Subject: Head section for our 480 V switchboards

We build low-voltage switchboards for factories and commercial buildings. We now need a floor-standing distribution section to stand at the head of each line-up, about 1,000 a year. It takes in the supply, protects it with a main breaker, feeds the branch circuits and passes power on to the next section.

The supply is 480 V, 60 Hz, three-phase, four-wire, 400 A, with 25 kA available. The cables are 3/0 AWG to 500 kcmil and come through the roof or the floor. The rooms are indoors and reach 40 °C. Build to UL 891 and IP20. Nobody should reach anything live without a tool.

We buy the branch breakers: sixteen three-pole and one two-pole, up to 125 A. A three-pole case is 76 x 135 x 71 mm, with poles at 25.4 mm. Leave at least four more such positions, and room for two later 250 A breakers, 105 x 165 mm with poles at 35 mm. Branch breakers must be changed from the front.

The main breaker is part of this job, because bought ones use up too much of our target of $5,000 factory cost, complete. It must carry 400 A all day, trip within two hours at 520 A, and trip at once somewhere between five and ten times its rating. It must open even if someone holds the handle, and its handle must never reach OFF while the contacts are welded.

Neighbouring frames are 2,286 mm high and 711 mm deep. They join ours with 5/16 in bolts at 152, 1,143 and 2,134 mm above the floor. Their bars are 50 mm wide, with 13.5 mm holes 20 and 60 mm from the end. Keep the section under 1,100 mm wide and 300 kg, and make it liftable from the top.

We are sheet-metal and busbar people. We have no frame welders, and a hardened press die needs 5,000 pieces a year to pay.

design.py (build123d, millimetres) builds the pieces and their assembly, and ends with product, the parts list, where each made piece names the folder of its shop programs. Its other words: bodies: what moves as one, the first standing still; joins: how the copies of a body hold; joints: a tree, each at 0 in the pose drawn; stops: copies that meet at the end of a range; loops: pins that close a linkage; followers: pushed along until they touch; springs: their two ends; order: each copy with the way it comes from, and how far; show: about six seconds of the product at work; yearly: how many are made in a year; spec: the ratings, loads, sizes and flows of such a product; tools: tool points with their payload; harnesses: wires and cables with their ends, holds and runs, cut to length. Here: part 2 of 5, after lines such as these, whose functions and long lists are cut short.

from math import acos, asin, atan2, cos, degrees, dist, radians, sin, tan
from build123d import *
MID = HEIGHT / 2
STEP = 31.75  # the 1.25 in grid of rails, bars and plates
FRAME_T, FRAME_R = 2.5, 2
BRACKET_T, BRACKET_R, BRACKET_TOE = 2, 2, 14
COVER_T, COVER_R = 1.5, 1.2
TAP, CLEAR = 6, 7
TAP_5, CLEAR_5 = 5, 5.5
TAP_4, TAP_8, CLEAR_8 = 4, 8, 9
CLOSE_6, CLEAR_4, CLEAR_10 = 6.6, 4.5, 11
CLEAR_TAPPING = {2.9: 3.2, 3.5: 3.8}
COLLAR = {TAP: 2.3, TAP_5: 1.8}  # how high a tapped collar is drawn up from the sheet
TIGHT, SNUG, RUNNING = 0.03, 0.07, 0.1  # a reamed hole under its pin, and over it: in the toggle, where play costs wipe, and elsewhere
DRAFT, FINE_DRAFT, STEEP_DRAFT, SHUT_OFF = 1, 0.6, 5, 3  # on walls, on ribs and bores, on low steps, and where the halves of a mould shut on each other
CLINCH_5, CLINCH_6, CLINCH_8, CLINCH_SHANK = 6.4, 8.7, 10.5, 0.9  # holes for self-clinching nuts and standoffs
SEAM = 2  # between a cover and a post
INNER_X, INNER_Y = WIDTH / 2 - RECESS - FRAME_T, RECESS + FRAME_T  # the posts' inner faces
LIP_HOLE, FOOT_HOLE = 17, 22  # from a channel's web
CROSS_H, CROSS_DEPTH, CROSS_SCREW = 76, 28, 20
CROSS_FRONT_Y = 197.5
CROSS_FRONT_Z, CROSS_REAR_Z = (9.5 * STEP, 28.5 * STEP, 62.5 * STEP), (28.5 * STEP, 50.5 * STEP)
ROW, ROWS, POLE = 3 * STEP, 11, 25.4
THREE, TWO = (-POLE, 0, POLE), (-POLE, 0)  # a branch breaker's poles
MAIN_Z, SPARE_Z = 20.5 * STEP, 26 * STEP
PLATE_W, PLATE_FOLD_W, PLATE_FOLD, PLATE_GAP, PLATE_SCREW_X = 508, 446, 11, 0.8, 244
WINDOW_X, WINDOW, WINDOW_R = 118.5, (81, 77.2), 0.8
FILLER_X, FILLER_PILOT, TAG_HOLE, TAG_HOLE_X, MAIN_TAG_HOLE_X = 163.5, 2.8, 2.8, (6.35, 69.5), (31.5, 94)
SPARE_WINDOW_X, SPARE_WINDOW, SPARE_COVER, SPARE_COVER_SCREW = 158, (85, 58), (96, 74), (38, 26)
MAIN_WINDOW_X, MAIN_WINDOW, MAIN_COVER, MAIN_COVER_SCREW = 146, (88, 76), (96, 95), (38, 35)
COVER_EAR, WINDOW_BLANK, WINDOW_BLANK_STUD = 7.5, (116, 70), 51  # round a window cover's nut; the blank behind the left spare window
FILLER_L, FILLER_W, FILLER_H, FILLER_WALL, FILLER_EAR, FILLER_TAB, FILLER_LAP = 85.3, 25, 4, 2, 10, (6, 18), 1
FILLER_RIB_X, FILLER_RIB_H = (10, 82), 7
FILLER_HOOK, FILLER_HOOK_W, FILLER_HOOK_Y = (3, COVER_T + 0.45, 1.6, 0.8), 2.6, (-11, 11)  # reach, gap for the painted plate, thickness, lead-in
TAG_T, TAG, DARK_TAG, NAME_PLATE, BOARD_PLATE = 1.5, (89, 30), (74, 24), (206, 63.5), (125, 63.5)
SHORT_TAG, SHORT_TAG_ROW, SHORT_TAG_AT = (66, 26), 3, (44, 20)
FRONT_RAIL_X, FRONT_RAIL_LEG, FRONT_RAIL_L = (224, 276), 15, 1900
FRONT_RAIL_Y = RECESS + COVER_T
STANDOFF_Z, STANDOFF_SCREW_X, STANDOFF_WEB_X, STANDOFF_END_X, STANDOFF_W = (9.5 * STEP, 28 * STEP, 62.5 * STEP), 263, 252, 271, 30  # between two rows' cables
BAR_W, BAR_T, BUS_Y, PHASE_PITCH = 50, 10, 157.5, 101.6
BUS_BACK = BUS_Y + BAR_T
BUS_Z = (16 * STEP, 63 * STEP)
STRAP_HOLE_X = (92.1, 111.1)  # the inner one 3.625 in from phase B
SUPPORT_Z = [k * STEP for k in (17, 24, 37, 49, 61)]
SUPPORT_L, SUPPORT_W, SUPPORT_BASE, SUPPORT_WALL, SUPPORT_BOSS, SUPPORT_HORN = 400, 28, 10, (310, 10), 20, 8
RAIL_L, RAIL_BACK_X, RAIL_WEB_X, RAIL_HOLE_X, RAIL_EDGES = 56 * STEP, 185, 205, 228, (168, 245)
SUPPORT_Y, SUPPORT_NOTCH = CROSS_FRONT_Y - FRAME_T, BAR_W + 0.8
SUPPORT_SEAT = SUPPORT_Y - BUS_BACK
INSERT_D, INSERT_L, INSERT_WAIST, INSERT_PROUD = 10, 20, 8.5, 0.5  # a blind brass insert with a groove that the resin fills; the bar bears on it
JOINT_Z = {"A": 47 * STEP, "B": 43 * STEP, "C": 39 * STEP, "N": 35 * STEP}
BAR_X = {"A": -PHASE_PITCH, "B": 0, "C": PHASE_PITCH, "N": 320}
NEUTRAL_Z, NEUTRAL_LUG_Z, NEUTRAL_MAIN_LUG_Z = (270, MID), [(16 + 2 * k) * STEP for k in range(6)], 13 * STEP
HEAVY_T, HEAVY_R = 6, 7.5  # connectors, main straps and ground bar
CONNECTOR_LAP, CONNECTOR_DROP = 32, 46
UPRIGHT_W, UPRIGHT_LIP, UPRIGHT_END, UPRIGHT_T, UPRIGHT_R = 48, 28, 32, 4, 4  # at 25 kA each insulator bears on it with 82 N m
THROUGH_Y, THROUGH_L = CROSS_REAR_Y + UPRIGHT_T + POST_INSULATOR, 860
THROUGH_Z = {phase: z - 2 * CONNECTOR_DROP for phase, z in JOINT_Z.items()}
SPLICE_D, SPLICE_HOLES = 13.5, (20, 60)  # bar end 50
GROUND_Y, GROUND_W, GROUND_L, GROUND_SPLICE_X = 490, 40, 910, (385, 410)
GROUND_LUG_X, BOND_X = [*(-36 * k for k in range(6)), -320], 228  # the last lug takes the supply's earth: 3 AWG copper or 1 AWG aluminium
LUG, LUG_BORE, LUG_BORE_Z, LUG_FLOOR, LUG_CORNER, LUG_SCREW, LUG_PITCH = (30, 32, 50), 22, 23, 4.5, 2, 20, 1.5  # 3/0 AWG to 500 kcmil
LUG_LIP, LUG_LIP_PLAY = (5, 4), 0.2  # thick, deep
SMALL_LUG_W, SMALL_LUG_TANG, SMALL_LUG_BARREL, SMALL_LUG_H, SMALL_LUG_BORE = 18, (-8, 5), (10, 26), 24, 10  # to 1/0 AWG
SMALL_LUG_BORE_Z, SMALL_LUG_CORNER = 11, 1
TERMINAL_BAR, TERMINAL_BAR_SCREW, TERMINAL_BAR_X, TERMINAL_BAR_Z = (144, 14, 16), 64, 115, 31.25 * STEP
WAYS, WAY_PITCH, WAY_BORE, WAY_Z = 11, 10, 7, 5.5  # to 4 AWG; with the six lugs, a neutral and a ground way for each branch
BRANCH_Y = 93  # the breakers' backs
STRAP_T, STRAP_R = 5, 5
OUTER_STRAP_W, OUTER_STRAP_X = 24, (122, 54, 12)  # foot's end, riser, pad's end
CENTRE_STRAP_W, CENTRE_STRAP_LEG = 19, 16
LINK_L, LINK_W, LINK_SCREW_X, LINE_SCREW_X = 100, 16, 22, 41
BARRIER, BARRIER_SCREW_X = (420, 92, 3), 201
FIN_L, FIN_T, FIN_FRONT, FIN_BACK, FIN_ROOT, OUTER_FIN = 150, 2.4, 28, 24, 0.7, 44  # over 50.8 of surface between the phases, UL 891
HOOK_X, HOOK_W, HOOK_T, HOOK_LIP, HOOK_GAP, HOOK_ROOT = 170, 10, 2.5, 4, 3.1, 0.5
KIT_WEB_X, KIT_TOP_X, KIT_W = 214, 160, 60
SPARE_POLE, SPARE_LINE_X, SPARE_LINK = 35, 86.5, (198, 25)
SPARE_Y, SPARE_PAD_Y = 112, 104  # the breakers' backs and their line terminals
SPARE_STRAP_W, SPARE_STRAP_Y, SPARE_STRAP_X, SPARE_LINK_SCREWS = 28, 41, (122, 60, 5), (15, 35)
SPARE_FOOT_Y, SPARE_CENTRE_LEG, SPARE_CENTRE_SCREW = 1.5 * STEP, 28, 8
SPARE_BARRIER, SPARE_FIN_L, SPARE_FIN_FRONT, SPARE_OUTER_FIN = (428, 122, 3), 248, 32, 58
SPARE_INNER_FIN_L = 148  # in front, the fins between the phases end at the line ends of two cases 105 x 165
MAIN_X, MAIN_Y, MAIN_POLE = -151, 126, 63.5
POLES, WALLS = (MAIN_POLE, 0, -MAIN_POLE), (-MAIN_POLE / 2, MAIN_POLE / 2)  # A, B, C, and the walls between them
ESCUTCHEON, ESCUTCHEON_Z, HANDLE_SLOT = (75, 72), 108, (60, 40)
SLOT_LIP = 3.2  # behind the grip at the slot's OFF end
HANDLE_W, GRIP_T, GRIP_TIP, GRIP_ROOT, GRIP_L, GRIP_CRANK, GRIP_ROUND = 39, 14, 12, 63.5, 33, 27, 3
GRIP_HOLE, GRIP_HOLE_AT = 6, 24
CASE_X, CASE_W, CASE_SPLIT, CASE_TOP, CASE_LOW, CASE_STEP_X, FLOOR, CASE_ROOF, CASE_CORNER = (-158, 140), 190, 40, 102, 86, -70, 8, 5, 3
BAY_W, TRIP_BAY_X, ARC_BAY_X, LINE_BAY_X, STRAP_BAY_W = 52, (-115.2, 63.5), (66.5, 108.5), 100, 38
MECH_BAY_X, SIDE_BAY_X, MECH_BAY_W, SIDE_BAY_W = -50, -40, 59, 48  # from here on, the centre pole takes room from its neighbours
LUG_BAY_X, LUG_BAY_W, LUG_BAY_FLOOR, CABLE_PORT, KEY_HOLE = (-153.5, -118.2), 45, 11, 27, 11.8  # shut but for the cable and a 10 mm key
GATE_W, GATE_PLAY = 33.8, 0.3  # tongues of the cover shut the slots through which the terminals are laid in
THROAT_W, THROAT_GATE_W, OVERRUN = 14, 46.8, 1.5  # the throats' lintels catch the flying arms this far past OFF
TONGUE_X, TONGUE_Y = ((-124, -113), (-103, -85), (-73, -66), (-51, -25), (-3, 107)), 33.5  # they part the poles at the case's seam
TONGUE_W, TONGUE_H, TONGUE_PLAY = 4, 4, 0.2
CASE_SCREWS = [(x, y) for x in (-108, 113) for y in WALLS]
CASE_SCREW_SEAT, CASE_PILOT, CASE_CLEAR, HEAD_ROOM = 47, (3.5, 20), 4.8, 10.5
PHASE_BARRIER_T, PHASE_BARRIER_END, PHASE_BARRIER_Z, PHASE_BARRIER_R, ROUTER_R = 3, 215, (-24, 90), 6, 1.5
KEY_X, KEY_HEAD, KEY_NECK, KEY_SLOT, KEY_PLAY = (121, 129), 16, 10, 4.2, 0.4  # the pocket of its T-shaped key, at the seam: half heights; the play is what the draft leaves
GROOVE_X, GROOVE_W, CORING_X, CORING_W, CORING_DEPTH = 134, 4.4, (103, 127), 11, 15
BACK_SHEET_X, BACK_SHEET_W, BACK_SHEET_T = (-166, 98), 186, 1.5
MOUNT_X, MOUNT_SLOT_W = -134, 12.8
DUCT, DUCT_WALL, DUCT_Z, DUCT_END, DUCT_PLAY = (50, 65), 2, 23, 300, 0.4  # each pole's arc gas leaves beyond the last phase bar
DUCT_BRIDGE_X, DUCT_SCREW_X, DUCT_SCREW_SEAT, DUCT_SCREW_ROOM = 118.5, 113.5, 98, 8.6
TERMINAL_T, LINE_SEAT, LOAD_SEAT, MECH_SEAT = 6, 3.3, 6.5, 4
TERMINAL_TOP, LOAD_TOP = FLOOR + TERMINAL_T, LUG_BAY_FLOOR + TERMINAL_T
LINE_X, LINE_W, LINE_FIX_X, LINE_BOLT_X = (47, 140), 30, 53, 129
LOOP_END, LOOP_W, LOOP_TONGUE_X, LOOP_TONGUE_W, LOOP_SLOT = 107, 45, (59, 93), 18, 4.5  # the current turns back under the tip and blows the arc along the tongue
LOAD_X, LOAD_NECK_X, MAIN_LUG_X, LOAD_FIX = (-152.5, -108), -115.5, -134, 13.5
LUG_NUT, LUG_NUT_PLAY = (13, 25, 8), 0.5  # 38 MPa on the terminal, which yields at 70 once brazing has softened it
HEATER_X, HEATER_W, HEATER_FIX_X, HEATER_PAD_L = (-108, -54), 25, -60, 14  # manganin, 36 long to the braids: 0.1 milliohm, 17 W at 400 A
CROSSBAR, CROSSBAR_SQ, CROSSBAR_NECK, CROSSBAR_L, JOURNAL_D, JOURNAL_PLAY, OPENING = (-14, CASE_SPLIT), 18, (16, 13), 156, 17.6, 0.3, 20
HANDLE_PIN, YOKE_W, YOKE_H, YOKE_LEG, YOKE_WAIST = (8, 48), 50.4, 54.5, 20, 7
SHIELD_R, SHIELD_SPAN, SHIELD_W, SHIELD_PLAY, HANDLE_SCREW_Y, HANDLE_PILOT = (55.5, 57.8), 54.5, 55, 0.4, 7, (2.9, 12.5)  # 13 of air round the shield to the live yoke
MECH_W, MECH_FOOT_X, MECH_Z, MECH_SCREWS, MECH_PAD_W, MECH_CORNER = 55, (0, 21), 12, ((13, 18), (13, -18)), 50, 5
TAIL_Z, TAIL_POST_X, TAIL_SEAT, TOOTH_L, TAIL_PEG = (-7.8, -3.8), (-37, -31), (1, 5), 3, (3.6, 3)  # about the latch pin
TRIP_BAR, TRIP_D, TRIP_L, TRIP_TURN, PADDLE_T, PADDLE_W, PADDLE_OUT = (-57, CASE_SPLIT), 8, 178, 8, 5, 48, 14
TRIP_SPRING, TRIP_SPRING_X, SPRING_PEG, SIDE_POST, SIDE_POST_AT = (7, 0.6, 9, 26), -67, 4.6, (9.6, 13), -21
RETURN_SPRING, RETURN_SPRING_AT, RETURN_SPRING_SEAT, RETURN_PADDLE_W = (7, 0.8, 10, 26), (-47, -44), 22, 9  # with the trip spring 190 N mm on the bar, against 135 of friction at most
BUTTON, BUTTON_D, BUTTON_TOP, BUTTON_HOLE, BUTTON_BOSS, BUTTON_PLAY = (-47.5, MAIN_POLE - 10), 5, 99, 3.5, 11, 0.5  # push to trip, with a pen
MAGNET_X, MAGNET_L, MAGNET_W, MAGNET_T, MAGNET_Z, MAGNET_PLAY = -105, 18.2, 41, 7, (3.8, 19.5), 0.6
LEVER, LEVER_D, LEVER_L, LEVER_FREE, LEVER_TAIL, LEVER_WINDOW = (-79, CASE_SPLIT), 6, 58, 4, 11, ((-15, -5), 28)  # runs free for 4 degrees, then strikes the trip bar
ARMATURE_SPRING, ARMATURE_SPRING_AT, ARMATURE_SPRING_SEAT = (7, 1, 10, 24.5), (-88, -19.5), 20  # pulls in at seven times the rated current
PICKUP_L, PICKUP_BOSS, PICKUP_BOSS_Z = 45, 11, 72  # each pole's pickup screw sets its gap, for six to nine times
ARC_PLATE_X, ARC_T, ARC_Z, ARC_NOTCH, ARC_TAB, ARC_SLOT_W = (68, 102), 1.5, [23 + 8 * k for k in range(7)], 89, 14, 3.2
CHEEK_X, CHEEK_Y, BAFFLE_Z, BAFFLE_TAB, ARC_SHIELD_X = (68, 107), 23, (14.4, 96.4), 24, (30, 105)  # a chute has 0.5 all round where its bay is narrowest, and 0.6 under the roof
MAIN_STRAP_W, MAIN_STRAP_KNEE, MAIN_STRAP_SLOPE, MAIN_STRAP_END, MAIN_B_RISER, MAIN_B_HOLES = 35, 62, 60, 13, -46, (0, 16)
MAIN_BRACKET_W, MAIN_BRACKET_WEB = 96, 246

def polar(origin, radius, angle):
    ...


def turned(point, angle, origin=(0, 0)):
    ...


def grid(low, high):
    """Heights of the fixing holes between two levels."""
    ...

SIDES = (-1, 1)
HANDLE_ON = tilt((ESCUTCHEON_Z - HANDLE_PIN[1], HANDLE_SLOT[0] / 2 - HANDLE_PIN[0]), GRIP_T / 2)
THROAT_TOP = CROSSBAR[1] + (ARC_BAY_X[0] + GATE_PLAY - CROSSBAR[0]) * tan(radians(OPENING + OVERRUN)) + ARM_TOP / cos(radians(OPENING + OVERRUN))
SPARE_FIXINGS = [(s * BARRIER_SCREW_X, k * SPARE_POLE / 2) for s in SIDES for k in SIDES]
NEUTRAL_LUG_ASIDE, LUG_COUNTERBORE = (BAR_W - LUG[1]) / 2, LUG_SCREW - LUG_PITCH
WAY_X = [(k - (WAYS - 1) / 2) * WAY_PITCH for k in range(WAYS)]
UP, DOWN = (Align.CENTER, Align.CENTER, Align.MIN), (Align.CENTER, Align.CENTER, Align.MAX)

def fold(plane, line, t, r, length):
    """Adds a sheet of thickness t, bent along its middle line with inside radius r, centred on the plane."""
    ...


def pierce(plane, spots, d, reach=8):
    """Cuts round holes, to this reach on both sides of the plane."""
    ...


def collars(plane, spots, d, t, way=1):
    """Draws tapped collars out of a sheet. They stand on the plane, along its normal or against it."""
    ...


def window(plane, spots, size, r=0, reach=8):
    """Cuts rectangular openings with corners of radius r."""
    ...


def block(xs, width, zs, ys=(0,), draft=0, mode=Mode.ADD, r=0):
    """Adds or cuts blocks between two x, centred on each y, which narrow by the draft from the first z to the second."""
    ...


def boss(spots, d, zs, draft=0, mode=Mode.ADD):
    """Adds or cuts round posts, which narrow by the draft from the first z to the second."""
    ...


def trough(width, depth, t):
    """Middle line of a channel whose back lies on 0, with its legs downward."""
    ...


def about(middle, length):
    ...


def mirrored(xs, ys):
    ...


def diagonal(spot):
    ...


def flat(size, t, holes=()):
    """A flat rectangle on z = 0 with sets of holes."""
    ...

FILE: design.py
def make_spare_window_cover():
    return flat(SPARE_COVER, COVER_T, [(diagonal(SPARE_COVER_SCREW), CLEAR_5)])


def make_main_window_cover():
    return flat(MAIN_COVER, COVER_T, [(diagonal(MAIN_COVER_SCREW), CLEAR_5)])


def make_window_blank():
    return flat(WINDOW_BLANK, COVER_T, [(mirrored([WINDOW_BLANK_STUD], [0]), CLEAR_4)])


def make_circuit_tag():
    return flat(TAG, TAG_T)


def make_feeder_tag():
    return flat(DARK_TAG, TAG_T)


def make_short_tag():
    return flat(SHORT_TAG, TAG_T)


def make_name_plate():
    return flat(NAME_PLATE, TAG_T)


def make_line_up_plate():
    return flat(BOARD_PLATE, TAG_T)


def make_filler():
    """Closes one pole of a window. About its screw; two hooks at the far end reach behind the plate."""
    start, (reach, gap, thick, lead) = FILLER_X - WINDOW_X - WINDOW[0] / 2 - FILLER_LAP, FILLER_HOOK
    with BuildPart() as filler:
        block((start, FILLER_L), FILLER_W, (0, FILLER_H), draft=STEEP_DRAFT)
        boss([(0, 0)], 2 * FILLER_EAR, (0, FILLER_WALL), draft=STEEP_DRAFT)
        block((FILLER_L - FILLER_WALL, FILLER_L + FILLER_TAB[0]), FILLER_TAB[1], (0, FILLER_WALL), draft=DRAFT)
        block((start + FILLER_WALL, FILLER_L - FILLER_WALL), FILLER_W - 2 * FILLER_WALL, (0, FILLER_H - FILLER_WALL), draft=STEEP_DRAFT, mode=Mode.SUBTRACT)
        ceiling = filler.faces().filter_by(lambda face: face.normal_at().Z < -0.99).sort_by(Axis.Z)[-1]
        fillet(ceiling.edges(), FILLER_WALL / 3)
        block(FILLER_RIB_X, FILLER_WALL, (0, -FILLER_RIB_H), about(0, FILLER_W - FILLER_WALL), DRAFT)
        block((FILLER_L - FILLER_WALL, FILLER_L), FILLER_HOOK_W, (0, -gap), FILLER_HOOK_Y)
        block((FILLER_L - FILLER_WALL, FILLER_L + reach), FILLER_HOOK_W, (-gap, -gap - thick), FILLER_HOOK_Y)
        chamfer(filler.edges().filter_by(Axis.Y).filter_by(lambda edge: dist((edge.center().X, edge.center().Z), (FILLER_L + reach, -gap)) < RUNNING), lead)
        pierce(Plane.XY, [(0, 0)], CLEAR_TAPPING[3.5])
    return filler.part


# ---------------------------------------------------------------- Rails and brackets

def make_z_rail():
    """Its back flange on z = 0, its length along y. Pierced at every step; the holes that are used get a nut."""
    h, high = FRAME_T / 2, CROSS_FRONT_Y - BUS_Y
    with BuildPart() as rail:
        fold(Plane.XZ, [(RAIL_EDGES[0] - RAIL_WEB_X, h), (0, h), (0, high - h), (RAIL_EDGES[1] - RAIL_WEB_X, high - h)], FRAME_T, FRAME_R, RAIL_L)
        back, standoffs = RAIL_BACK_X - RAIL_WEB_X, [s * (STANDOFF_Z[1] - MID) for s in SIDES]
        pierce(Plane.XY.offset(high), [(RAIL_HOLE_X - RAIL_WEB_X, y) for y in grid(-RAIL_L / 2, RAIL_L / 2) + standoffs], CLINCH_6)
        pierce(Plane.XY, [(back, y) for y in sorted({s * (z - MID) for s in SIDES for z in SUPPORT_Z})], CLINCH_6)
        pierce(Plane.XY, [(back, y) for y in sorted({s * (z + k * STEP / 2 - MID) for s in SIDES for k in SIDES for z in CROSS_FRONT_Z})], CLEAR)
    return rail.part


def make_dead_front_rail():
    """Its face on z = 0, about the line of the plates' screws."""
    h = FRAME_T / 2
    inner, outer = (x - PLATE_SCREW_X for x in FRONT_RAIL_X)
    with BuildPart() as rail:
        fold(Plane.XZ, [(inner, -h), (outer - h, -h), (outer - h, -FRONT_RAIL_LEG)], FRAME_T, FRAME_R, FRONT_RAIL_L)
        pierce(Plane.XY, [(0, y) for y in grid(-FRONT_RAIL_L / 2, FRONT_RAIL_L / 2)], CLINCH_6)
        pierce(Plane.XY, [(STANDOFF_SCREW_X - PLATE_SCREW_X, y) for y in sorted({s * (z - MID) for s in SIDES for z in STANDOFF_Z})], CLEAR)
        # For the driver of the main's pickup screws
        pierce(Plane.XY, [(-MAIN_X - MAGNET_X - PLATE_SCREW_X, s * (MAIN_Z + y - MID)) for s in SIDES for y in POLES], CLEAR)
    return rail.part


def bracket(web_x, end_x, top_y, width, feet, top_x, tops, top_d, t=BRACKET_T):
    """Stands on a Z-rail, about the line of its holes, and reaches forward to top_y."""
    h, high, web = t / 2, BUS_Y - top_y, web_x - RAIL_HOLE_X
    toe = -BRACKET_TOE if web > 0 else BRACKET_TOE
    with BuildPart() as part:
        fold(Plane.XZ, [(toe, h), (web, h), (web, high - h), (end_x - RAIL_HOLE_X, high - h)], t, BRACKET_R, width)
        pierce(Plane.XY, [(0, y) for y in feet], CLEAR)
        spots = [(top_x - RAIL_HOLE_X, y) for y in tops]
        if top_d in COLLAR:
            collars(Plane.XY.offset(high - t), spots, top_d, t, -1)
        else:
            pierce(Plane.XY.offset(high), spots, top_d)
    return part.part


def make_rail_standoff():
    return bracket(STANDOFF_WEB_X, STANDOFF_END_X, FRONT_RAIL_Y + FRAME_T, STANDOFF_W, [0], STANDOFF_SCREW_X, [0], TAP, FRAME_T)


def make_barrier_support():
    return bracket(KIT_WEB_X, KIT_TOP_X, BRANCH_Y + BARRIER[2], KIT_W, [0], BARRIER_SCREW_X, [0], TAP_5)


def make_spare_bracket():
    return bracket(KIT_WEB_X, BARRIER_SCREW_X - BRACKET_TOE, SPARE_Y + SPARE_BARRIER[2], KIT_W, about(0, STEP), BARRIER_SCREW_X, about(0, SPARE_POLE), TAP_5)


def make_main_bracket():
    x = -MAIN_X - MOUNT_X
    return bracket(MAIN_BRACKET_WEB, x + BRACKET_TOE, MAIN_Y + BACK_SHEET_T, MAIN_BRACKET_W, [-STEP, STEP], x, WALLS, CLINCH_5)


def make_bus_upright():
    """Carries the through-bus on its back (z = 0). Its legs point away from the bars, and its flat ends lie on the rear cross channels."""
    middle, span = sum(CROSS_REAR_Z) / 2, CROSS_REAR_Z[1] - CROSS_REAR_Z[0]
    with BuildPart() as upright:
        fold(Plane.XZ, trough(UPRIGHT_W, UPRIGHT_LIP, UPRIGHT_T), UPRIGHT_T, UPRIGHT_R, span - CROSS_H - 2 * SEAM)
        Box(UPRIGHT_W - 2 * UPRIGHT_R - 3 * UPRIGHT_T, span + 2 * UPRIGHT_END, UPRIGHT_T, align=DOWN)
        pierce(Plane.XY, [(0, z + s * STEP / 2 - middle) for z in CROSS_REAR_Z for s in SIDES], CLEAR)
        pierce(Plane.XY, [(0, z - middle) for z in THROUGH_Z.values()], CLEAR_8)
    return upright.part


# ---------------------------------------------------------------- Bus

def insert_outside(mode=Mode.ADD):
    """Adds an insert's body under z = 0, or cuts its room."""
    Cylinder(INSERT_WAIST / 2, INSERT_L, align=DOWN, mode=mode)
    with Locations((0, 0, 0), (0, 0, -0.6 * INSERT_L)):
        Cylinder(INSERT_D / 2, 0.4 * INSERT_L, align=DOWN, mode=mode)


def make_bus_support():
    """A glass-polyester comb: each bar is screwed to an insert in a boss, and lies between two horns that take the fault force."""
    bars, top = [(BAR_X[phase], 0) for phase in "ABC"], SUPPORT_SEAT - INSERT_PROUD
    with BuildPart() as support:
        block((-SUPPORT_L / 2, SUPPORT_L / 2), SUPPORT_W, (0, SUPPORT_BASE), draft=DRAFT, r=4)
        block((-SUPPORT_WALL[0] / 2, SUPPORT_WALL[0] / 2), SUPPORT_WALL[1], (SUPPORT_BASE, SUPPORT_SEAT + SUPPORT_HORN), draft=DRAFT, r=2)
        boss(bars, SUPPORT_BOSS, (SUPPORT_BASE, top), DRAFT)
        for x, _ in bars:
            block(about(x, SUPPORT_NOTCH), SUPPORT_W, (SUPPORT_SEAT + SUPPORT_HORN, top), draft=DRAFT, mode=Mode.SUBTRACT)
        with Locations(*[(x, 0, SUPPORT_SEAT) for x, _ in bars]):
            insert_outside(Mode.SUBTRACT)
        pierce(Plane.XY, mirrored([RAIL_BACK_X], [0]), CLEAR, SUPPORT_SEAT)
    return support.part


def joint_heights(phase):
    return [JOINT_Z[phase] + s * STEP / 2 for s in SIDES]


def phase_bar(phase):
    middle = sum(BUS_Z) / 2
    columns = [0] if phase == "B" else [x - PHASE_PITCH for x in STRAP_HOLE_X]
    pilots = [(x, z - middle) for x in columns for z in grid(*BUS_Z) if z not in joint_heights(phase)]
    if phase == "B":
        pilots += [(MAIN_B_HOLES[1], MAIN_Z - middle), *mirrored([SPARE_CENTRE_SCREW], [SPARE_Z - middle])]
    return flat((BAR_W, BUS_Z[1] - BUS_Z[0]), BAR_T,
                [(pilots, TAP), ([(0, z - middle) for z in SUPPORT_Z], CLEAR), ([(0, z - middle) for z in joint_heights(phase)], CLEAR_10)])


def make_phase_bar_a():
    return phase_bar("A")


def make_phase_bar_b():
    return phase_bar("B")


def make_phase_bar_c():
    return phase_bar("C")


def make_neutral_bar():
    middle = sum(NEUTRAL_Z) / 2
    pilots = NEUTRAL_LUG_Z + [TERMINAL_BAR_Z + s * TERMINAL_BAR_SCREW for s in SIDES]
    holes = [([(0, z - middle) for z in zs], d) for zs, d in ((pilots, TAP), (CROSS_FRONT_Z[:2], CLOSE_6), (joint_heights("N"), CLEAR_10))]
    return flat((BAR_W, NEUTRAL_Z[1] - NEUTRAL_Z[0]), BAR_T, [*holes, ([(NEUTRAL_LUG_ASIDE, NEUTRAL_MAIN_LUG_Z - middle)], TAP_8)])


def through_bar(joint_x):
    """Both ends are a bar end 50, for the splice to the next section."""
    splices = mirrored([THROUGH_L / 2 - e for e in SPLICE_HOLES], [0])
    return flat((THROUGH_L, BAR_W), BAR_T, [(splices + [(joint_x, 0)], SPLICE_D), (mirrored([RAIL_BACK_X], [0]), CLEAR_8)])


def make_outer_through_bar():
    return through_bar(PHASE_PITCH)


def make_centre_through_bar():
    return through_bar(0)


def make_neutral_through_bar():
    return through_bar(BAR_X["N"])


def make_bus_connector():
    """From the back of an upright bar (z = 0) to the face of its through bar."""
    h, reach = HEAVY_T / 2, THROUGH_Y - BUS_BACK
    with BuildPart() as connector:
        fold(Plane.YZ, [(CONNECTOR_LAP, -h), (-CONNECTOR_DROP, -h), (-CONNECTOR_DROP, h - reach), (-2 * CONNECTOR_DROP - BAR_W / 2, h - reach)],
             HEAVY_T, HEAVY_R, BAR_W)
        pierce(Plane.XY, [(0, s * STEP / 2) for s in SIDES], CLEAR_10)
        pierce(Plane.XY.offset(-reach), [(0, -2 * CONNECTOR_DROP)], SPLICE_D)
    return connector.part


def make_ground_bar():
    pilots = [(x, 0) for x in GROUND_LUG_X] + [(TERMINAL_BAR_X + s * TERMINAL_BAR_SCREW, 0) for s in SIDES] + mirrored([BOND_X, *GROUND_SPLICE_X], [0])
    return flat((GROUND_L, GROUND_W), HEAVY_T, [(pilots, TAP), (mirrored([INNER_X - LIP_HOLE], [0]), CLEAR)])


def make_cable_lug():
    """The cable enters along x under an M20 x 1.5 set screw; the M8 fixing screw and its washer go down through that thread's core.
    A lip over the bar's edge stops it turning."""
    (length, width, high), (thick, deep) = LUG, LUG_LIP
    edge = width / 2 + LUG_LIP_PLAY
    body, lip = [(edge + thick, high), (-width / 2, high), (-width / 2, 0)], [(edge, -deep), (edge + thick, -deep)]
    with BuildPart() as lug:
        with BuildSketch(Plane.YZ) as section:
            Polygon(*body, (edge, 0), *lip, align=None)
            for corners, r in ((body, LUG_CORNER), (lip, LUG_CORNER / 2), ([(edge, 0)], 2 * LUG_LIP_PLAY)):
                fillet([section.vertices().sort_by_distance(corner)[0] for corner in corners], r)
        extrude(amount=length / 2, both=True)
        pierce(Plane.YZ, [(0, LUG_BORE_Z)], LUG_BORE, LUG[0])
        boss([(0, 0)], LUG_SCREW, (LUG[2], LUG_BORE_Z), mode=Mode.SUBTRACT)
        boss([(0, 0)], LUG_COUNTERBORE, (LUG_BORE_Z, LUG_FLOOR), mode=Mode.SUBTRACT)
        pierce(Plane.XY, [(0, 0)], CLEAR_8)
    return lug.part


def make_branch_lug():
    (tail, tang), (near, far) = SMALL_LUG_TANG, SMALL_LUG_BARREL
    with BuildPart() as lug:
        with BuildSketch(Plane.XZ) as section:
            Polygon((tail, 0), (far, 0), (far, SMALL_LUG_H), (near, SMALL_LUG_H), (near, tang), (tail, tang), align=None)
            fillet(section.vertices(), SMALL_LUG_CORNER)
        extrude(amount=SMALL_LUG_W / 2, both=True)
        pierce(Plane.YZ, [(0, SMALL_LUG_BORE_Z)], SMALL_LUG_BORE, far)
        boss([((near + far) / 2, 0)], TAP_8, (SMALL_LUG_H, SMALL_LUG_BORE_Z), mode=Mode.SUBTRACT)
        pierce(Plane.XY, [(0, 0)], CLEAR)
    return lug.part


def make_terminal_bar():
    """Each wire enters along y under an M6 set screw."""
    _, width, high = TERMINAL_BAR
    with BuildPart() as bar:
        Box(*TERMINAL_BAR, align=UP)
        pierce(Plane.XZ, [(x, WAY_Z) for x in WAY_X], WAY_BORE, width)
        boss([(x, 0) for x in WAY_X], TAP, (high, WAY_Z), mode=Mode.SUBTRACT)
        pierce(Plane.XY, mirrored([TERMINAL_BAR_SCREW], [0]), CLOSE_6, high)
    return bar.part


# ---------------------------------------------------------------- Mounting kits
# Straps stand on the bus face (z = 0), about the middle of their row.

def make_outer_strap():
    h, high, y = STRAP_T / 2, BUS_Y - BRANCH_Y, (STEP + POLE) / 2
    foot, riser, pad = OUTER_STRAP_X
    with BuildPart() as strap:
        fold(Plane.XZ.offset(-y), [(-foot, h), (-riser, h), (-riser, high - h), (-pad, high - h)], STRAP_T, STRAP_R, OUTER_STRAP_W)
        pierce(Plane.XY, [(-x, STEP) for x in STRAP_HOLE_X], CLEAR)
        pierce(Plane.XY.offset(high), [(-LINK_SCREW_X, POLE)], TAP_5)
        pierce(Plane.XY.offset(high), [(-LINE_SCREW_X, POLE)], CLEAR_5)  # clears the tip of a line tab's screw
    return strap.part


def make_centre_strap():
    h, high = STRAP_T / 2, BUS_Y - BRANCH_Y
    half = [(CENTRE_STRAP_LEG, h), (CENTRE_STRAP_LEG, high + h), (LINK_L / 2, high + h)]
    with BuildPart() as strap:
        fold(Plane.XZ, [(-x, z) for x, z in half[::-1]] + half, STRAP_T, STRAP_R, CENTRE_STRAP_W)
        pierce(Plane.XY, [(0, 0)], CLEAR)
        pierce(Plane.XY.offset(high), mirrored([LINE_SCREW_X], [0]), TAP_5)
    return strap.part


def make_branch_connector():
    return flat((LINK_L, LINK_W), STRAP_T, [(mirrored([LINE_SCREW_X], [0]), TAP_5), (mirrored([LINK_SCREW_X], [0]), CLEAR_5)])


def hook_gaps():
    """The room under each hook's lip."""
    with BuildPart() as gaps:
        for s in SIDES:
            block((s * (HOOK_X + HOOK_T), s * (HOOK_X + HOOK_T + HOOK_LIP + 1)), HOOK_W + 2, (0, HOOK_GAP), THREE, SHUT_OFF, r=FIN_ROOT)
        fillet(gaps.edges().group_by(Axis.Z)[-1], HOOK_ROOT)
    return gaps.part


def finned_bed(size, pole, fin_l, inner_fin_l, fin_front, outer_fin):
    """A bed for two breakers (z = 0), with fins between the phases on both sides."""
    length, width, t = size
    with BuildPart() as bed:
        block(about(0, length), width, (0, -t), draft=DRAFT, r=2)
        block(about(0, inner_fin_l), FIN_T, (0, fin_front), about(0, pole), DRAFT)
        block(about(0, fin_l), FIN_T, (0, fin_front), (-outer_fin, outer_fin), DRAFT)
        block(about(0, fin_l), FIN_T, (-t, -t - FIN_BACK), about(0, pole), DRAFT)
        fillet([edge for face in bed.faces().sort_by(SortBy.AREA)[-2:] for root in face.inner_wires() for edge in root.edges()], FIN_ROOT)
    return bed.part


def strap_windows(centre, outer_xs, outer_y, outer_w, t):
    """Cuts the openings that let a bed down over the centre strap and both outer straps."""
    _, riser, pad = outer_xs
    window(Plane.XY, [(0, 0)], (centre[0] + 2, centre[1] + 1.4), 1)
    window(Plane.XY, diagonal(((riser + t / 2 + pad) / 2, outer_y)), (riser + t / 2 - pad + 2, outer_w + 1.4), 1)


def make_barrier():
    """A twin row's bed, with a hook for each pole."""
    with BuildPart() as barrier:
        add(finned_bed(BARRIER, POLE, FIN_L, FIN_L, FIN_FRONT, OUTER_FIN))
        strap_windows((LINK_L, CENTRE_STRAP_W), OUTER_STRAP_X, (STEP + POLE) / 2, OUTER_STRAP_W, STRAP_T)
        window(Plane.XY, mirrored([HOOK_X + HOOK_T + (HOOK_LIP + 1) / 2], THREE), (HOOK_LIP + 1, HOOK_W + 2), FIN_ROOT)
        pierce(Plane.XY, mirrored([BARRIER_SCREW_X], [0]) + diagonal((-LINE_SCREW_X, POLE)), CLEAR_5)
        for s in SIDES:
            block((s * HOOK_X, s * (HOOK_X + HOOK_T + HOOK_LIP)), HOOK_W, (0, HOOK_GAP + HOOK_T), THREE, DRAFT)
        fillet(barrier.edges().filter_by(Axis.Y).filter_by(lambda edge: dist((abs(edge.center().X), edge.center().Z), (HOOK_X, 0)) < RUNNING), FIN_ROOT)
        add(hook_gaps(), mode=Mode.SUBTRACT)
    return barrier.part


def make_spare_outer_strap():
    h, high = HEAVY_T / 2, BUS_Y - SPARE_PAD_Y - HEAVY_T
    foot, riser, pad = SPARE_STRAP_X
    with BuildPart() as strap:
        fold(Plane.XZ.offset(-SPARE_STRAP_Y), [(-foot, h), (-riser, h), (-riser, high - h), (-pad, high - h)], HEAVY_T, HEAVY_R, SPARE_STRAP_W)
        pierce(Plane.XY, [(-x, SPARE_FOOT_Y) for x in STRAP_HOLE_X], CLEAR)
        pierce(Plane.XY.offset(high), [(-x, SPARE_POLE) for x in SPARE_LINK_SCREWS], TAP)
    return strap.part


def make_spare_centre_strap():
    h, high = HEAVY_T / 2, BUS_Y - SPARE_PAD_Y
    half = [(SPARE_CENTRE_LEG, h), (SPARE_CENTRE_LEG, high - h), (SPARE_LINK[0] / 2, high - h)]
    with BuildPart() as strap:
        fold(Plane.XZ, [(-x, z) for x, z in half[::-1]] + half, HEAVY_T, HEAVY_R, SPARE_LINK[1])
        pierce(Plane.XY, mirrored([SPARE_CENTRE_SCREW], [0]), CLEAR)
        pierce(Plane.XY.offset(high), mirrored([SPARE_LINE_X], [0]), TAP_8)
    return strap.part


def make_spare_connector():
    return flat(SPARE_LINK, HEAVY_T, [(mirrored([SPARE_LINE_X], [0]), TAP_8), (mirrored(SPARE_LINK_SCREWS, [0]), CLEAR)])


def make_spare_barrier():
    """The spare row's bed. It stays when a breaker is fitted, whose screws then pass through it into the bracket."""
    with BuildPart() as barrier:
        add(finned_bed(SPARE_BARRIER, SPARE_POLE, SPARE_FIN_L, SPARE_INNER_FIN_L, SPARE_FIN_FRONT, SPARE_OUTER_FIN))
        strap_windows(SPARE_LINK, SPARE_STRAP_X, SPARE_STRAP_Y, SPARE_STRAP_W, HEAVY_T)
        pierce(Plane.XY, SPARE_FIXINGS, CLEAR_5)
        pierce(Plane.XY, mirrored([SPARE_LINE_X], about(0, 2 * SPARE_POLE)), CLEAR_8)  # clear the tips of the line terminals' screws
    return barrier.part


def main_strap(xs, feet):
    """xs: the foot's end, the lower and the upper bend, the pad's end."""
    h, high = HEAVY_T / 2, BUS_Y - MAIN_Y + FLOOR
    with BuildPart() as strap:
        fold(Plane.XZ, list(zip(xs, (h, h, high - h, high - h))), HEAVY_T, HEAVY_R, MAIN_STRAP_W)
        pierce(Plane.XY, [(x, 0) for x in feet], CLEAR)
        pierce(Plane.XY.offset(high), [(MAIN_X + LINE_BOLT_X, 0)], CLINCH_8)
    return strap.part


def outer_main_strap(s):
    run = (BUS_Y - MAIN_Y + FLOOR - HEAVY_T) / tan(radians(MAIN_STRAP_SLOPE))
    return main_strap([s * (PHASE_PITCH + BAR_W / 2), s * MAIN_STRAP_KNEE, s * (MAIN_STRAP_KNEE - run), MAIN_X + LINE_BOLT_X - s * MAIN_STRAP_END],
                      [s * x for x in STRAP_HOLE_X])


def make_main_strap_a():
    return outer_main_strap(-1)


def make_main_strap_b():
    return main_strap([MAIN_B_HOLES[1] + MAIN_STRAP_END, MAIN_B_RISER, MAIN_B_RISER, MAIN_X + LINE_BOLT_X + MAIN_STRAP_END], MAIN_B_HOLES)


def make_main_strap_c():
    return outer_main_strap(1)


# ---------------------------------------------------------------- Main breaker, 400 A

def bay(xs, width, to, mode, poles=POLES):
    """A room in each pole, from the case's parting to the level given."""
    block(xs, width, (CASE_SPLIT, to), poles, DRAFT, mode, CASE_CORNER / 2)


def mechanism_bays(to, mode):
    bay((MECH_BAY_X, TRIP_BAY_X[1]), MECH_BAY_W, to, mode, POLES[1:2])
    bay((SIDE_BAY_X, TRIP_BAY_X[1]), SIDE_BAY_W, to, mode, POLES[::2])

def base_screws():
    """The terminals' screws, each with the level of its seat."""
    load = [(x, LOAD_SEAT) for x in (*about(MAIN_LUG_X, 2 * LOAD_FIX), HEATER_FIX_X)]
    return [(x, y, seat) for x, seat in [(LINE_FIX_X, LINE_SEAT), *load] for y in POLES]


def tongues(play, mode):
    for start, end in TONGUE_X:
        block((start - play, end + play), TONGUE_W + 2 * play, (CASE_SPLIT, CASE_SPLIT + TONGUE_H + play), about(0, 2 * TONGUE_Y), SHUT_OFF, mode, r=1 + play)


def key_pockets(way, mode):
    """Half of the room for each phase barrier's key, below (-1) or above (1) the seam."""
    for xs, depth in ((KEY_X, KEY_HEAD), ((KEY_X[0], CASE_X[1] + 5), KEY_NECK)):
        block(xs, KEY_SLOT, (CASE_SPLIT, CASE_SPLIT + way * depth), WALLS, DRAFT, mode)


def mounting_slots(to, mode):
    block((CASE_X[0] - 5, MOUNT_X + MOUNT_SLOT_W / 2), MOUNT_SLOT_W, (CASE_SPLIT, to), WALLS, FINE_DRAFT, mode, CASE_CORNER)


def seam_bores():
    """Cuts the journals of crossbar, trip bar and armature levers."""
    pierce(Plane.XZ, [CROSSBAR], JOURNAL_D + JOURNAL_PLAY, MAIN_POLE)
    pierce(Plane.XZ, [TRIP_BAR], TRIP_D + JOURNAL_PLAY, MAIN_POLE)
    for y in POLES:
        pierce(Plane.XZ.offset(y), [LEVER], LEVER_D + JOURNAL_PLAY, LEVER_L / 2 + JOURNAL_PLAY)


def cable_ports(mode):
    with Locations(*[(CASE_X[0], y, CASE_SPLIT) for y in POLES]):
        Cylinder(CABLE_PORT / 2, 3 * CASE_ROOF, rotation=(0, 90, 0), mode=mode)


def case_half(to):
    """The outside of base or cover, from their seam to the level given."""
    middle, length, deep = sum(CASE_X) / 2, CASE_X[1] - CASE_X[0], abs(to - CASE_SPLIT)
    seam = Plane((middle, 0, CASE_SPLIT), z_dir=(0, 0, to - CASE_SPLIT), x_dir=(1, 0, 0))
    with BuildPart(seam) as half:
        Box(length, CASE_W, deep, align=UP)
        for axis, angle in ((Axis.X, SHUT_OFF), (Axis.Y, DRAFT)):
            first, *_, last = half.faces().sort_by(axis)
            draft([first, last], seam, angle)
        fillet(half.edges().group_by(Axis.Z)[1], CASE_CORNER)
        for y in WALLS:  # the grooves for the phase barriers
            for h in (0, deep):
                with BuildSketch(seam.offset(h)):
                    with Locations((GROOVE_X - middle - h * tan(radians(SHUT_OFF)), y)):
                        Rectangle(length, GROOVE_W + 2 * h * tan(radians(FINE_DRAFT)), align=(Align.MIN, Align.CENTER))
            loft(ruled=True, mode=Mode.SUBTRACT)
    return half.part


def base_rooms(mode):
    """All that opens toward the cover: the bays for lugs, trip unit, mechanism, arc chutes and ducts, and the passages between them."""
    end = CASE_X[1] + 5
    bay(LUG_BAY_X, LUG_BAY_W, LUG_BAY_FLOOR, mode)
    bay((LUG_BAY_X[1] - 5, TRIP_BAY_X[0] + 5), GATE_W, LUG_BAY_FLOOR, mode)
    bay((TRIP_BAY_X[0], SIDE_BAY_X + CASE_CORNER), BAY_W, FLOOR, mode)
    mechanism_bays(FLOOR, mode)
    bay((TRIP_BAY_X[1] - 5, ARC_BAY_X[0] + 5), THROAT_GATE_W, FLOOR, mode)
    bay(ARC_BAY_X, BAY_W, FLOOR, mode)
    bay((ARC_BAY_X[1] - 5, end), BAY_W, DUCT_Z, mode)
    bay((LINE_BAY_X, end), STRAP_BAY_W, -1, mode)  # open to the back for the straps, outside the baffle and under the duct
    mounting_slots(FLOOR, mode)
    key_pockets(-1, mode)
    cable_ports(mode)


def make_main_base():
    (post_l, post_w), (nut_l, nut_w, nut_t) = SIDE_POST, LUG_NUT
    posts, paddle = [y + SIDE_POST_AT for y in POLES], turned((PADDLE_OUT, 0), -TRIP_TURN, TRIP_BAR)
    with BuildPart() as base:
        add(case_half(0))
        base_rooms(Mode.SUBTRACT)
        tongues(0, Mode.ADD)
        block(about(MAGNET_X, MAGNET_L + MAGNET_PLAY), MAGNET_W + MAGNET_PLAY, (FLOOR, MAGNET_Z[0]), POLES, DRAFT, Mode.SUBTRACT)
        block(about(HEATER_FIX_X, HEATER_PAD_L), HEATER_W, (FLOOR, LUG_BAY_FLOOR), POLES, DRAFT, r=2)
        block(MECH_FOOT_X, MECH_PAD_W, (FLOOR, MECH_Z), draft=DRAFT, r=2)
        block((ARC_SHIELD_X[0], LINE_X[0] - 2), LOOP_W, (FLOOR, TERMINAL_TOP), POLES, DRAFT, r=2)  # a sill before each line terminal
        block(about(ARMATURE_SPRING_AT[0], post_l), post_w, (FLOOR, ARMATURE_SPRING_SEAT), posts, DRAFT)
        boss([(ARMATURE_SPRING_AT[0], y + ARMATURE_SPRING_AT[1]) for y in POLES], SPRING_PEG, (ARMATURE_SPRING_SEAT, ARMATURE_SPRING_SEAT + TAIL_PEG[1]), STEEP_DRAFT)
        block((paddle[0] + 2 - post_l, paddle[0] + 2), post_w, (FLOOR, paddle[1]), posts[:1], DRAFT)  # the trip bar's stop
        block(about(RETURN_SPRING_AT[0], post_l), post_w, (FLOOR, RETURN_SPRING_SEAT), [-posts[0]], DRAFT)
        boss([RETURN_SPRING_AT], SPRING_PEG, (RETURN_SPRING_SEAT, RETURN_SPRING_SEAT + TAIL_PEG[1]), STEEP_DRAFT)
        seam_bores()
        block(CORING_X, CORING_W, (0, CORING_DEPTH), WALLS, DRAFT, Mode.SUBTRACT, CASE_CORNER)  # the walls between the straps are cored from the back
        for x, y, seat in base_screws() + [(*spot, MECH_SEAT) for spot in MECH_SCREWS]:
            pierce(Plane.XY, [(x, y)], CLEAR_5, MECH_Z)
            boss([(x, y)], HEAD_ROOM, (0, seat), DRAFT, Mode.SUBTRACT)
        pierce(Plane.XY, [(MOUNT_X, y) for y in WALLS], CLEAR_5, FLOOR)
        boss(CASE_SCREWS, CASE_PILOT[0], (CASE_SPLIT, CASE_SPLIT - CASE_PILOT[1]), mode=Mode.SUBTRACT)
        block(about(MAIN_LUG_X, nut_l + 2 * LUG_NUT_PLAY), nut_w + 2 * LUG_NUT_PLAY, (LUG_BAY_FLOOR, LUG_BAY_FLOOR - nut_t - GATE_PLAY), POLES,
              DRAFT, Mode.SUBTRACT, LUG_NUT_PLAY)
    return base.part


def cover_rooms(mode):
    """All that opens toward the base."""
    low, top, end = CASE_LOW - CASE_ROOF, CASE_TOP - CASE_ROOF, CASE_X[1] + 5
    bay(LUG_BAY_X, LUG_BAY_W, low, mode)
    bay((TRIP_BAY_X[0], SIDE_BAY_X), BAY_W, low, mode)
    bay((CASE_STEP_X + CASE_ROOF, SIDE_BAY_X + CASE_CORNER), BAY_W, top, mode)
    mechanism_bays(top, mode)
    bay((TRIP_BAY_X[1] - 5, ARC_BAY_X[0] + 5), THROAT_W, THROAT_TOP, mode)
    bay(ARC_BAY_X, BAY_W, top, mode)
    bay((ARC_BAY_X[1] - 5, end), BAY_W, DUCT_Z + DUCT[1] + DUCT_PLAY, mode)
    bay((DUCT_BRIDGE_X, end), BAY_W, CASE_TOP, mode)  # for the terminal screws' spanner, before the ducts go in
    mounting_slots(CASE_LOW, mode)
    key_pockets(1, mode)
    cable_ports(mode)


def shield_room():
    """The drum that the handle's shield sweeps, above the cover's low step."""
    reach = SHIELD_R[1] + SHIELD_PLAY
    with BuildPart() as drum:
        block(about(HANDLE_PIN[0], 3 * reach), MECH_BAY_W, (CASE_SPLIT, ESCUTCHEON_Z), draft=DRAFT)
        with Locations((HANDLE_PIN[0], 0, HANDLE_PIN[1])):
            Cylinder(reach, CASE_W, rotation=(90, 0, 0), mode=Mode.INTERSECT)
        split(bisect_by=Plane.XY.offset(CASE_LOW))
    return drum.part


def handle_slot():
    """The grip stops on a bevelled lip at OFF, and lies against the leaning end at ON."""
    length, width = HANDLE_SLOT
    with BuildPart() as slot:
        for depth in (0, SLOT_LIP, ESCUTCHEON_Z - CASE_LOW):
            taper = depth * tan(radians(FINE_DRAFT))
            start, end = min(depth, SLOT_LIP - RUNNING + taper) - length / 2, length / 2 - depth * tan(radians(HANDLE_ON))
            with BuildSketch(Plane.XY.offset(ESCUTCHEON_Z - depth)):
                with Locations(((start + end) / 2, 0)):
                    Rectangle(end - start, width - 2 * taper)
        loft(ruled=True)
    return slot.part


def make_main_cover(tapped=True):
    low, top = CASE_LOW - CASE_ROOF, CASE_TOP - CASE_ROOF
    jamb = (THROAT_GATE_W - THROAT_W) / 2 - GATE_PLAY
    with BuildPart() as lid:
        add(case_half(CASE_TOP))
        block((2 * CASE_X[0], CASE_STEP_X), CASE_W + 10, (CASE_TOP, CASE_LOW), draft=DRAFT, mode=Mode.SUBTRACT)
        block(about(0, ESCUTCHEON[0]), ESCUTCHEON[1], (CASE_TOP, ESCUTCHEON_Z), draft=STEEP_DRAFT, r=2)
        cover_rooms(Mode.SUBTRACT)
        tongues(TONGUE_PLAY, Mode.SUBTRACT)
        block((LUG_BAY_X[1], TRIP_BAY_X[0]), GATE_W - 2 * GATE_PLAY, (CASE_SPLIT, LOAD_TOP + GATE_PLAY), POLES, DRAFT)
        block((TRIP_BAY_X[1], ARC_BAY_X[0]), jamb, (CASE_SPLIT, TERMINAL_TOP + ARC_T + GATE_PLAY), [y + s * (THROAT_W + jamb) / 2 for y in POLES for s in SIDES], DRAFT)
        block((-ESCUTCHEON[0] / 2 + 3, 0), MECH_BAY_W, (top, CASE_LOW + 1), draft=DRAFT)  # the roof comes down to the shield at the slot's OFF end
        add(shield_room(), mode=Mode.SUBTRACT)
        add(handle_slot(), mode=Mode.SUBTRACT)
        boss([BUTTON], BUTTON_BOSS, (top, CASE_SPLIT + PADDLE_T / 2), DRAFT)  # also the trip bar's rest
        boss([BUTTON], BUTTON_D + JOURNAL_PLAY, (CASE_SPLIT, BUTTON_TOP), mode=Mode.SUBTRACT)
        boss([BUTTON], BUTTON_HOLE, (BUTTON_TOP, CASE_TOP), mode=Mode.SUBTRACT)
        boss([(MAGNET_X, y) for y in POLES], PICKUP_BOSS, (low, PICKUP_BOSS_Z), DRAFT)
        boss([(MAIN_LUG_X, y) for y in POLES], KEY_HOLE, (low, CASE_LOW), -FINE_DRAFT, Mode.SUBTRACT)
        seam_bores()
        boss(CASE_SCREWS, HEAD_ROOM, (CASE_TOP, CASE_SCREW_SEAT), DRAFT, Mode.SUBTRACT)
        boss(CASE_SCREWS, CASE_CLEAR, (CASE_SCREW_SEAT, CASE_SPLIT), DRAFT, Mode.SUBTRACT)
        boss([(DUCT_SCREW_X, y) for y in POLES], DUCT_SCREW_ROOM, (CASE_TOP, DUCT_SCREW_SEAT), DRAFT, Mode.SUBTRACT)
        if tapped:
            boss([(MAGNET_X, y) for y in POLES], TAP_5, (CASE_LOW, PICKUP_BOSS_Z), mode=Mode.SUBTRACT)
            boss([(DUCT_SCREW_X, y) for y in POLES], TAP_4, (DUCT_SCREW_SEAT, DUCT_Z + DUCT[1]), mode=Mode.SUBTRACT)
    return lid.part


def make_main_handle(drilled=True):
    """About its pivot: a wide shield that closes the slot over the live mechanism, and a cranked grip with a hole for a lock-out tag."""
    inner, outer = SHIELD_R
    tip = polar((0, GRIP_ROOT), GRIP_L, 90 - GRIP_CRANK)
    corners = [polar(tip, s * GRIP_TIP / 2, -GRIP_CRANK) for s in SIDES]
    with BuildPart() as grip:
        with BuildSketch(Plane.XZ) as section:
            Polygon((-GRIP_T / 2, YOKE_H), (GRIP_T / 2, YOKE_H), (GRIP_T / 2, GRIP_ROOT), *corners[::-1], (-GRIP_T / 2, GRIP_ROOT), align=None)
            fillet([section.vertices().sort_by_distance(corner)[0] for corner in corners], GRIP_ROUND)
            with Locations((0, YOKE_H)):
                Rectangle(YOKE_LEG, 3.4)
            with Locations(polar((0, GRIP_ROOT), GRIP_HOLE_AT, 90 - GRIP_CRANK)):
                Circle(GRIP_HOLE / 2, mode=Mode.SUBTRACT)
        extrude(amount=HANDLE_W / 2)
        draft(grip.faces().filter_by(Plane.XZ, reverse=True), Plane.XZ, FINE_DRAFT)
    with BuildPart() as handle:
        with BuildSketch(Plane.XZ):
            Circle(outer)
            Circle(inner, mode=Mode.SUBTRACT)
            Polygon((0, 0), *[polar((0, 0), 2 * outer, 90 + k * SHIELD_SPAN) for k in (-1, 0, 1)], align=None, mode=Mode.INTERSECT)
        extrude(amount=SHIELD_W / 2)
        draft(handle.faces().filter_by(Plane.XZ, reverse=True), Plane.XZ, FINE_DRAFT)
        add(grip.part)
        with BuildSketch(Plane.XZ):  # the yoke's seat
            with Locations((0, YOKE_H)):
                Rectangle(YOKE_LEG + 1, 2, align=(Align.CENTER, Align.MAX))
        extrude(amount=YOKE_W, taper=-FINE_DRAFT, mode=Mode.SUBTRACT)
        mirror(about=Plane.XZ)
        if drilled:
            boss([(0, s * HANDLE_SCREW_Y) for s in SIDES], HANDLE_PILOT[0], (YOKE_H, YOKE_H + HANDLE_PILOT[1]), mode=Mode.SUBTRACT)
    return handle.part


def make_phase_barrier():
    """Carries a wall of the case on past the line end, between two straps. About the case's seam."""
    inset = KEY_PLAY + KEY_HEAD * tan(radians(DRAFT))
    back, shoulder = KEY_X[0] + inset, KEY_X[1] - inset
    head, neck = KEY_HEAD - KEY_PLAY, KEY_NECK - ROUTER_R - KEY_PLAY
    low, high = ([(back, s * head), (shoulder, s * head), (shoulder, s * neck), (GROOVE_X, s * neck), (GROOVE_X, z - CASE_SPLIT), (PHASE_BARRIER_END, z - CASE_SPLIT)]
                 for s, z in zip(SIDES, PHASE_BARRIER_Z))
    with BuildPart() as barrier:
        with BuildSketch(Plane.XZ) as outline:
            Polygon(*low, *high[::-1], align=None)
            fillet([outline.vertices().sort_by_distance(corner)[0] for corner in low[2:4] + high[2:4]], ROUTER_R + KEY_PLAY)
            fillet(outline.vertices().group_by(Axis.X)[-1], PHASE_BARRIER_R)
        extrude(amount=PHASE_BARRIER_T / 2, both=True)
    return barrier.part


def make_arc_duct():
    """Butts on a pole's baffle and leads its gas over terminal, straps and bars."""
    width, high = DUCT
    with BuildPart() as duct:
        block((CHEEK_X[1], DUCT_END), width, (0, high))
        block((CHEEK_X[1], DUCT_END), width - 2 * DUCT_WALL, (DUCT_WALL, high - DUCT_WALL), mode=Mode.SUBTRACT)
        pierce(Plane.XY.offset(high), [(DUCT_SCREW_X, 0)], CLEAR_4)
    return duct.part


def make_back_sheet():
    """Covers the live screw heads in the back of the base."""
    with BuildPart() as sheet:
        block(BACK_SHEET_X, BACK_SHEET_W, (0, -BACK_SHEET_T), r=CASE_CORNER)
        pierce(Plane.XY, [(MOUNT_X, y) for y in WALLS], CLEAR_5)
    return sheet.part
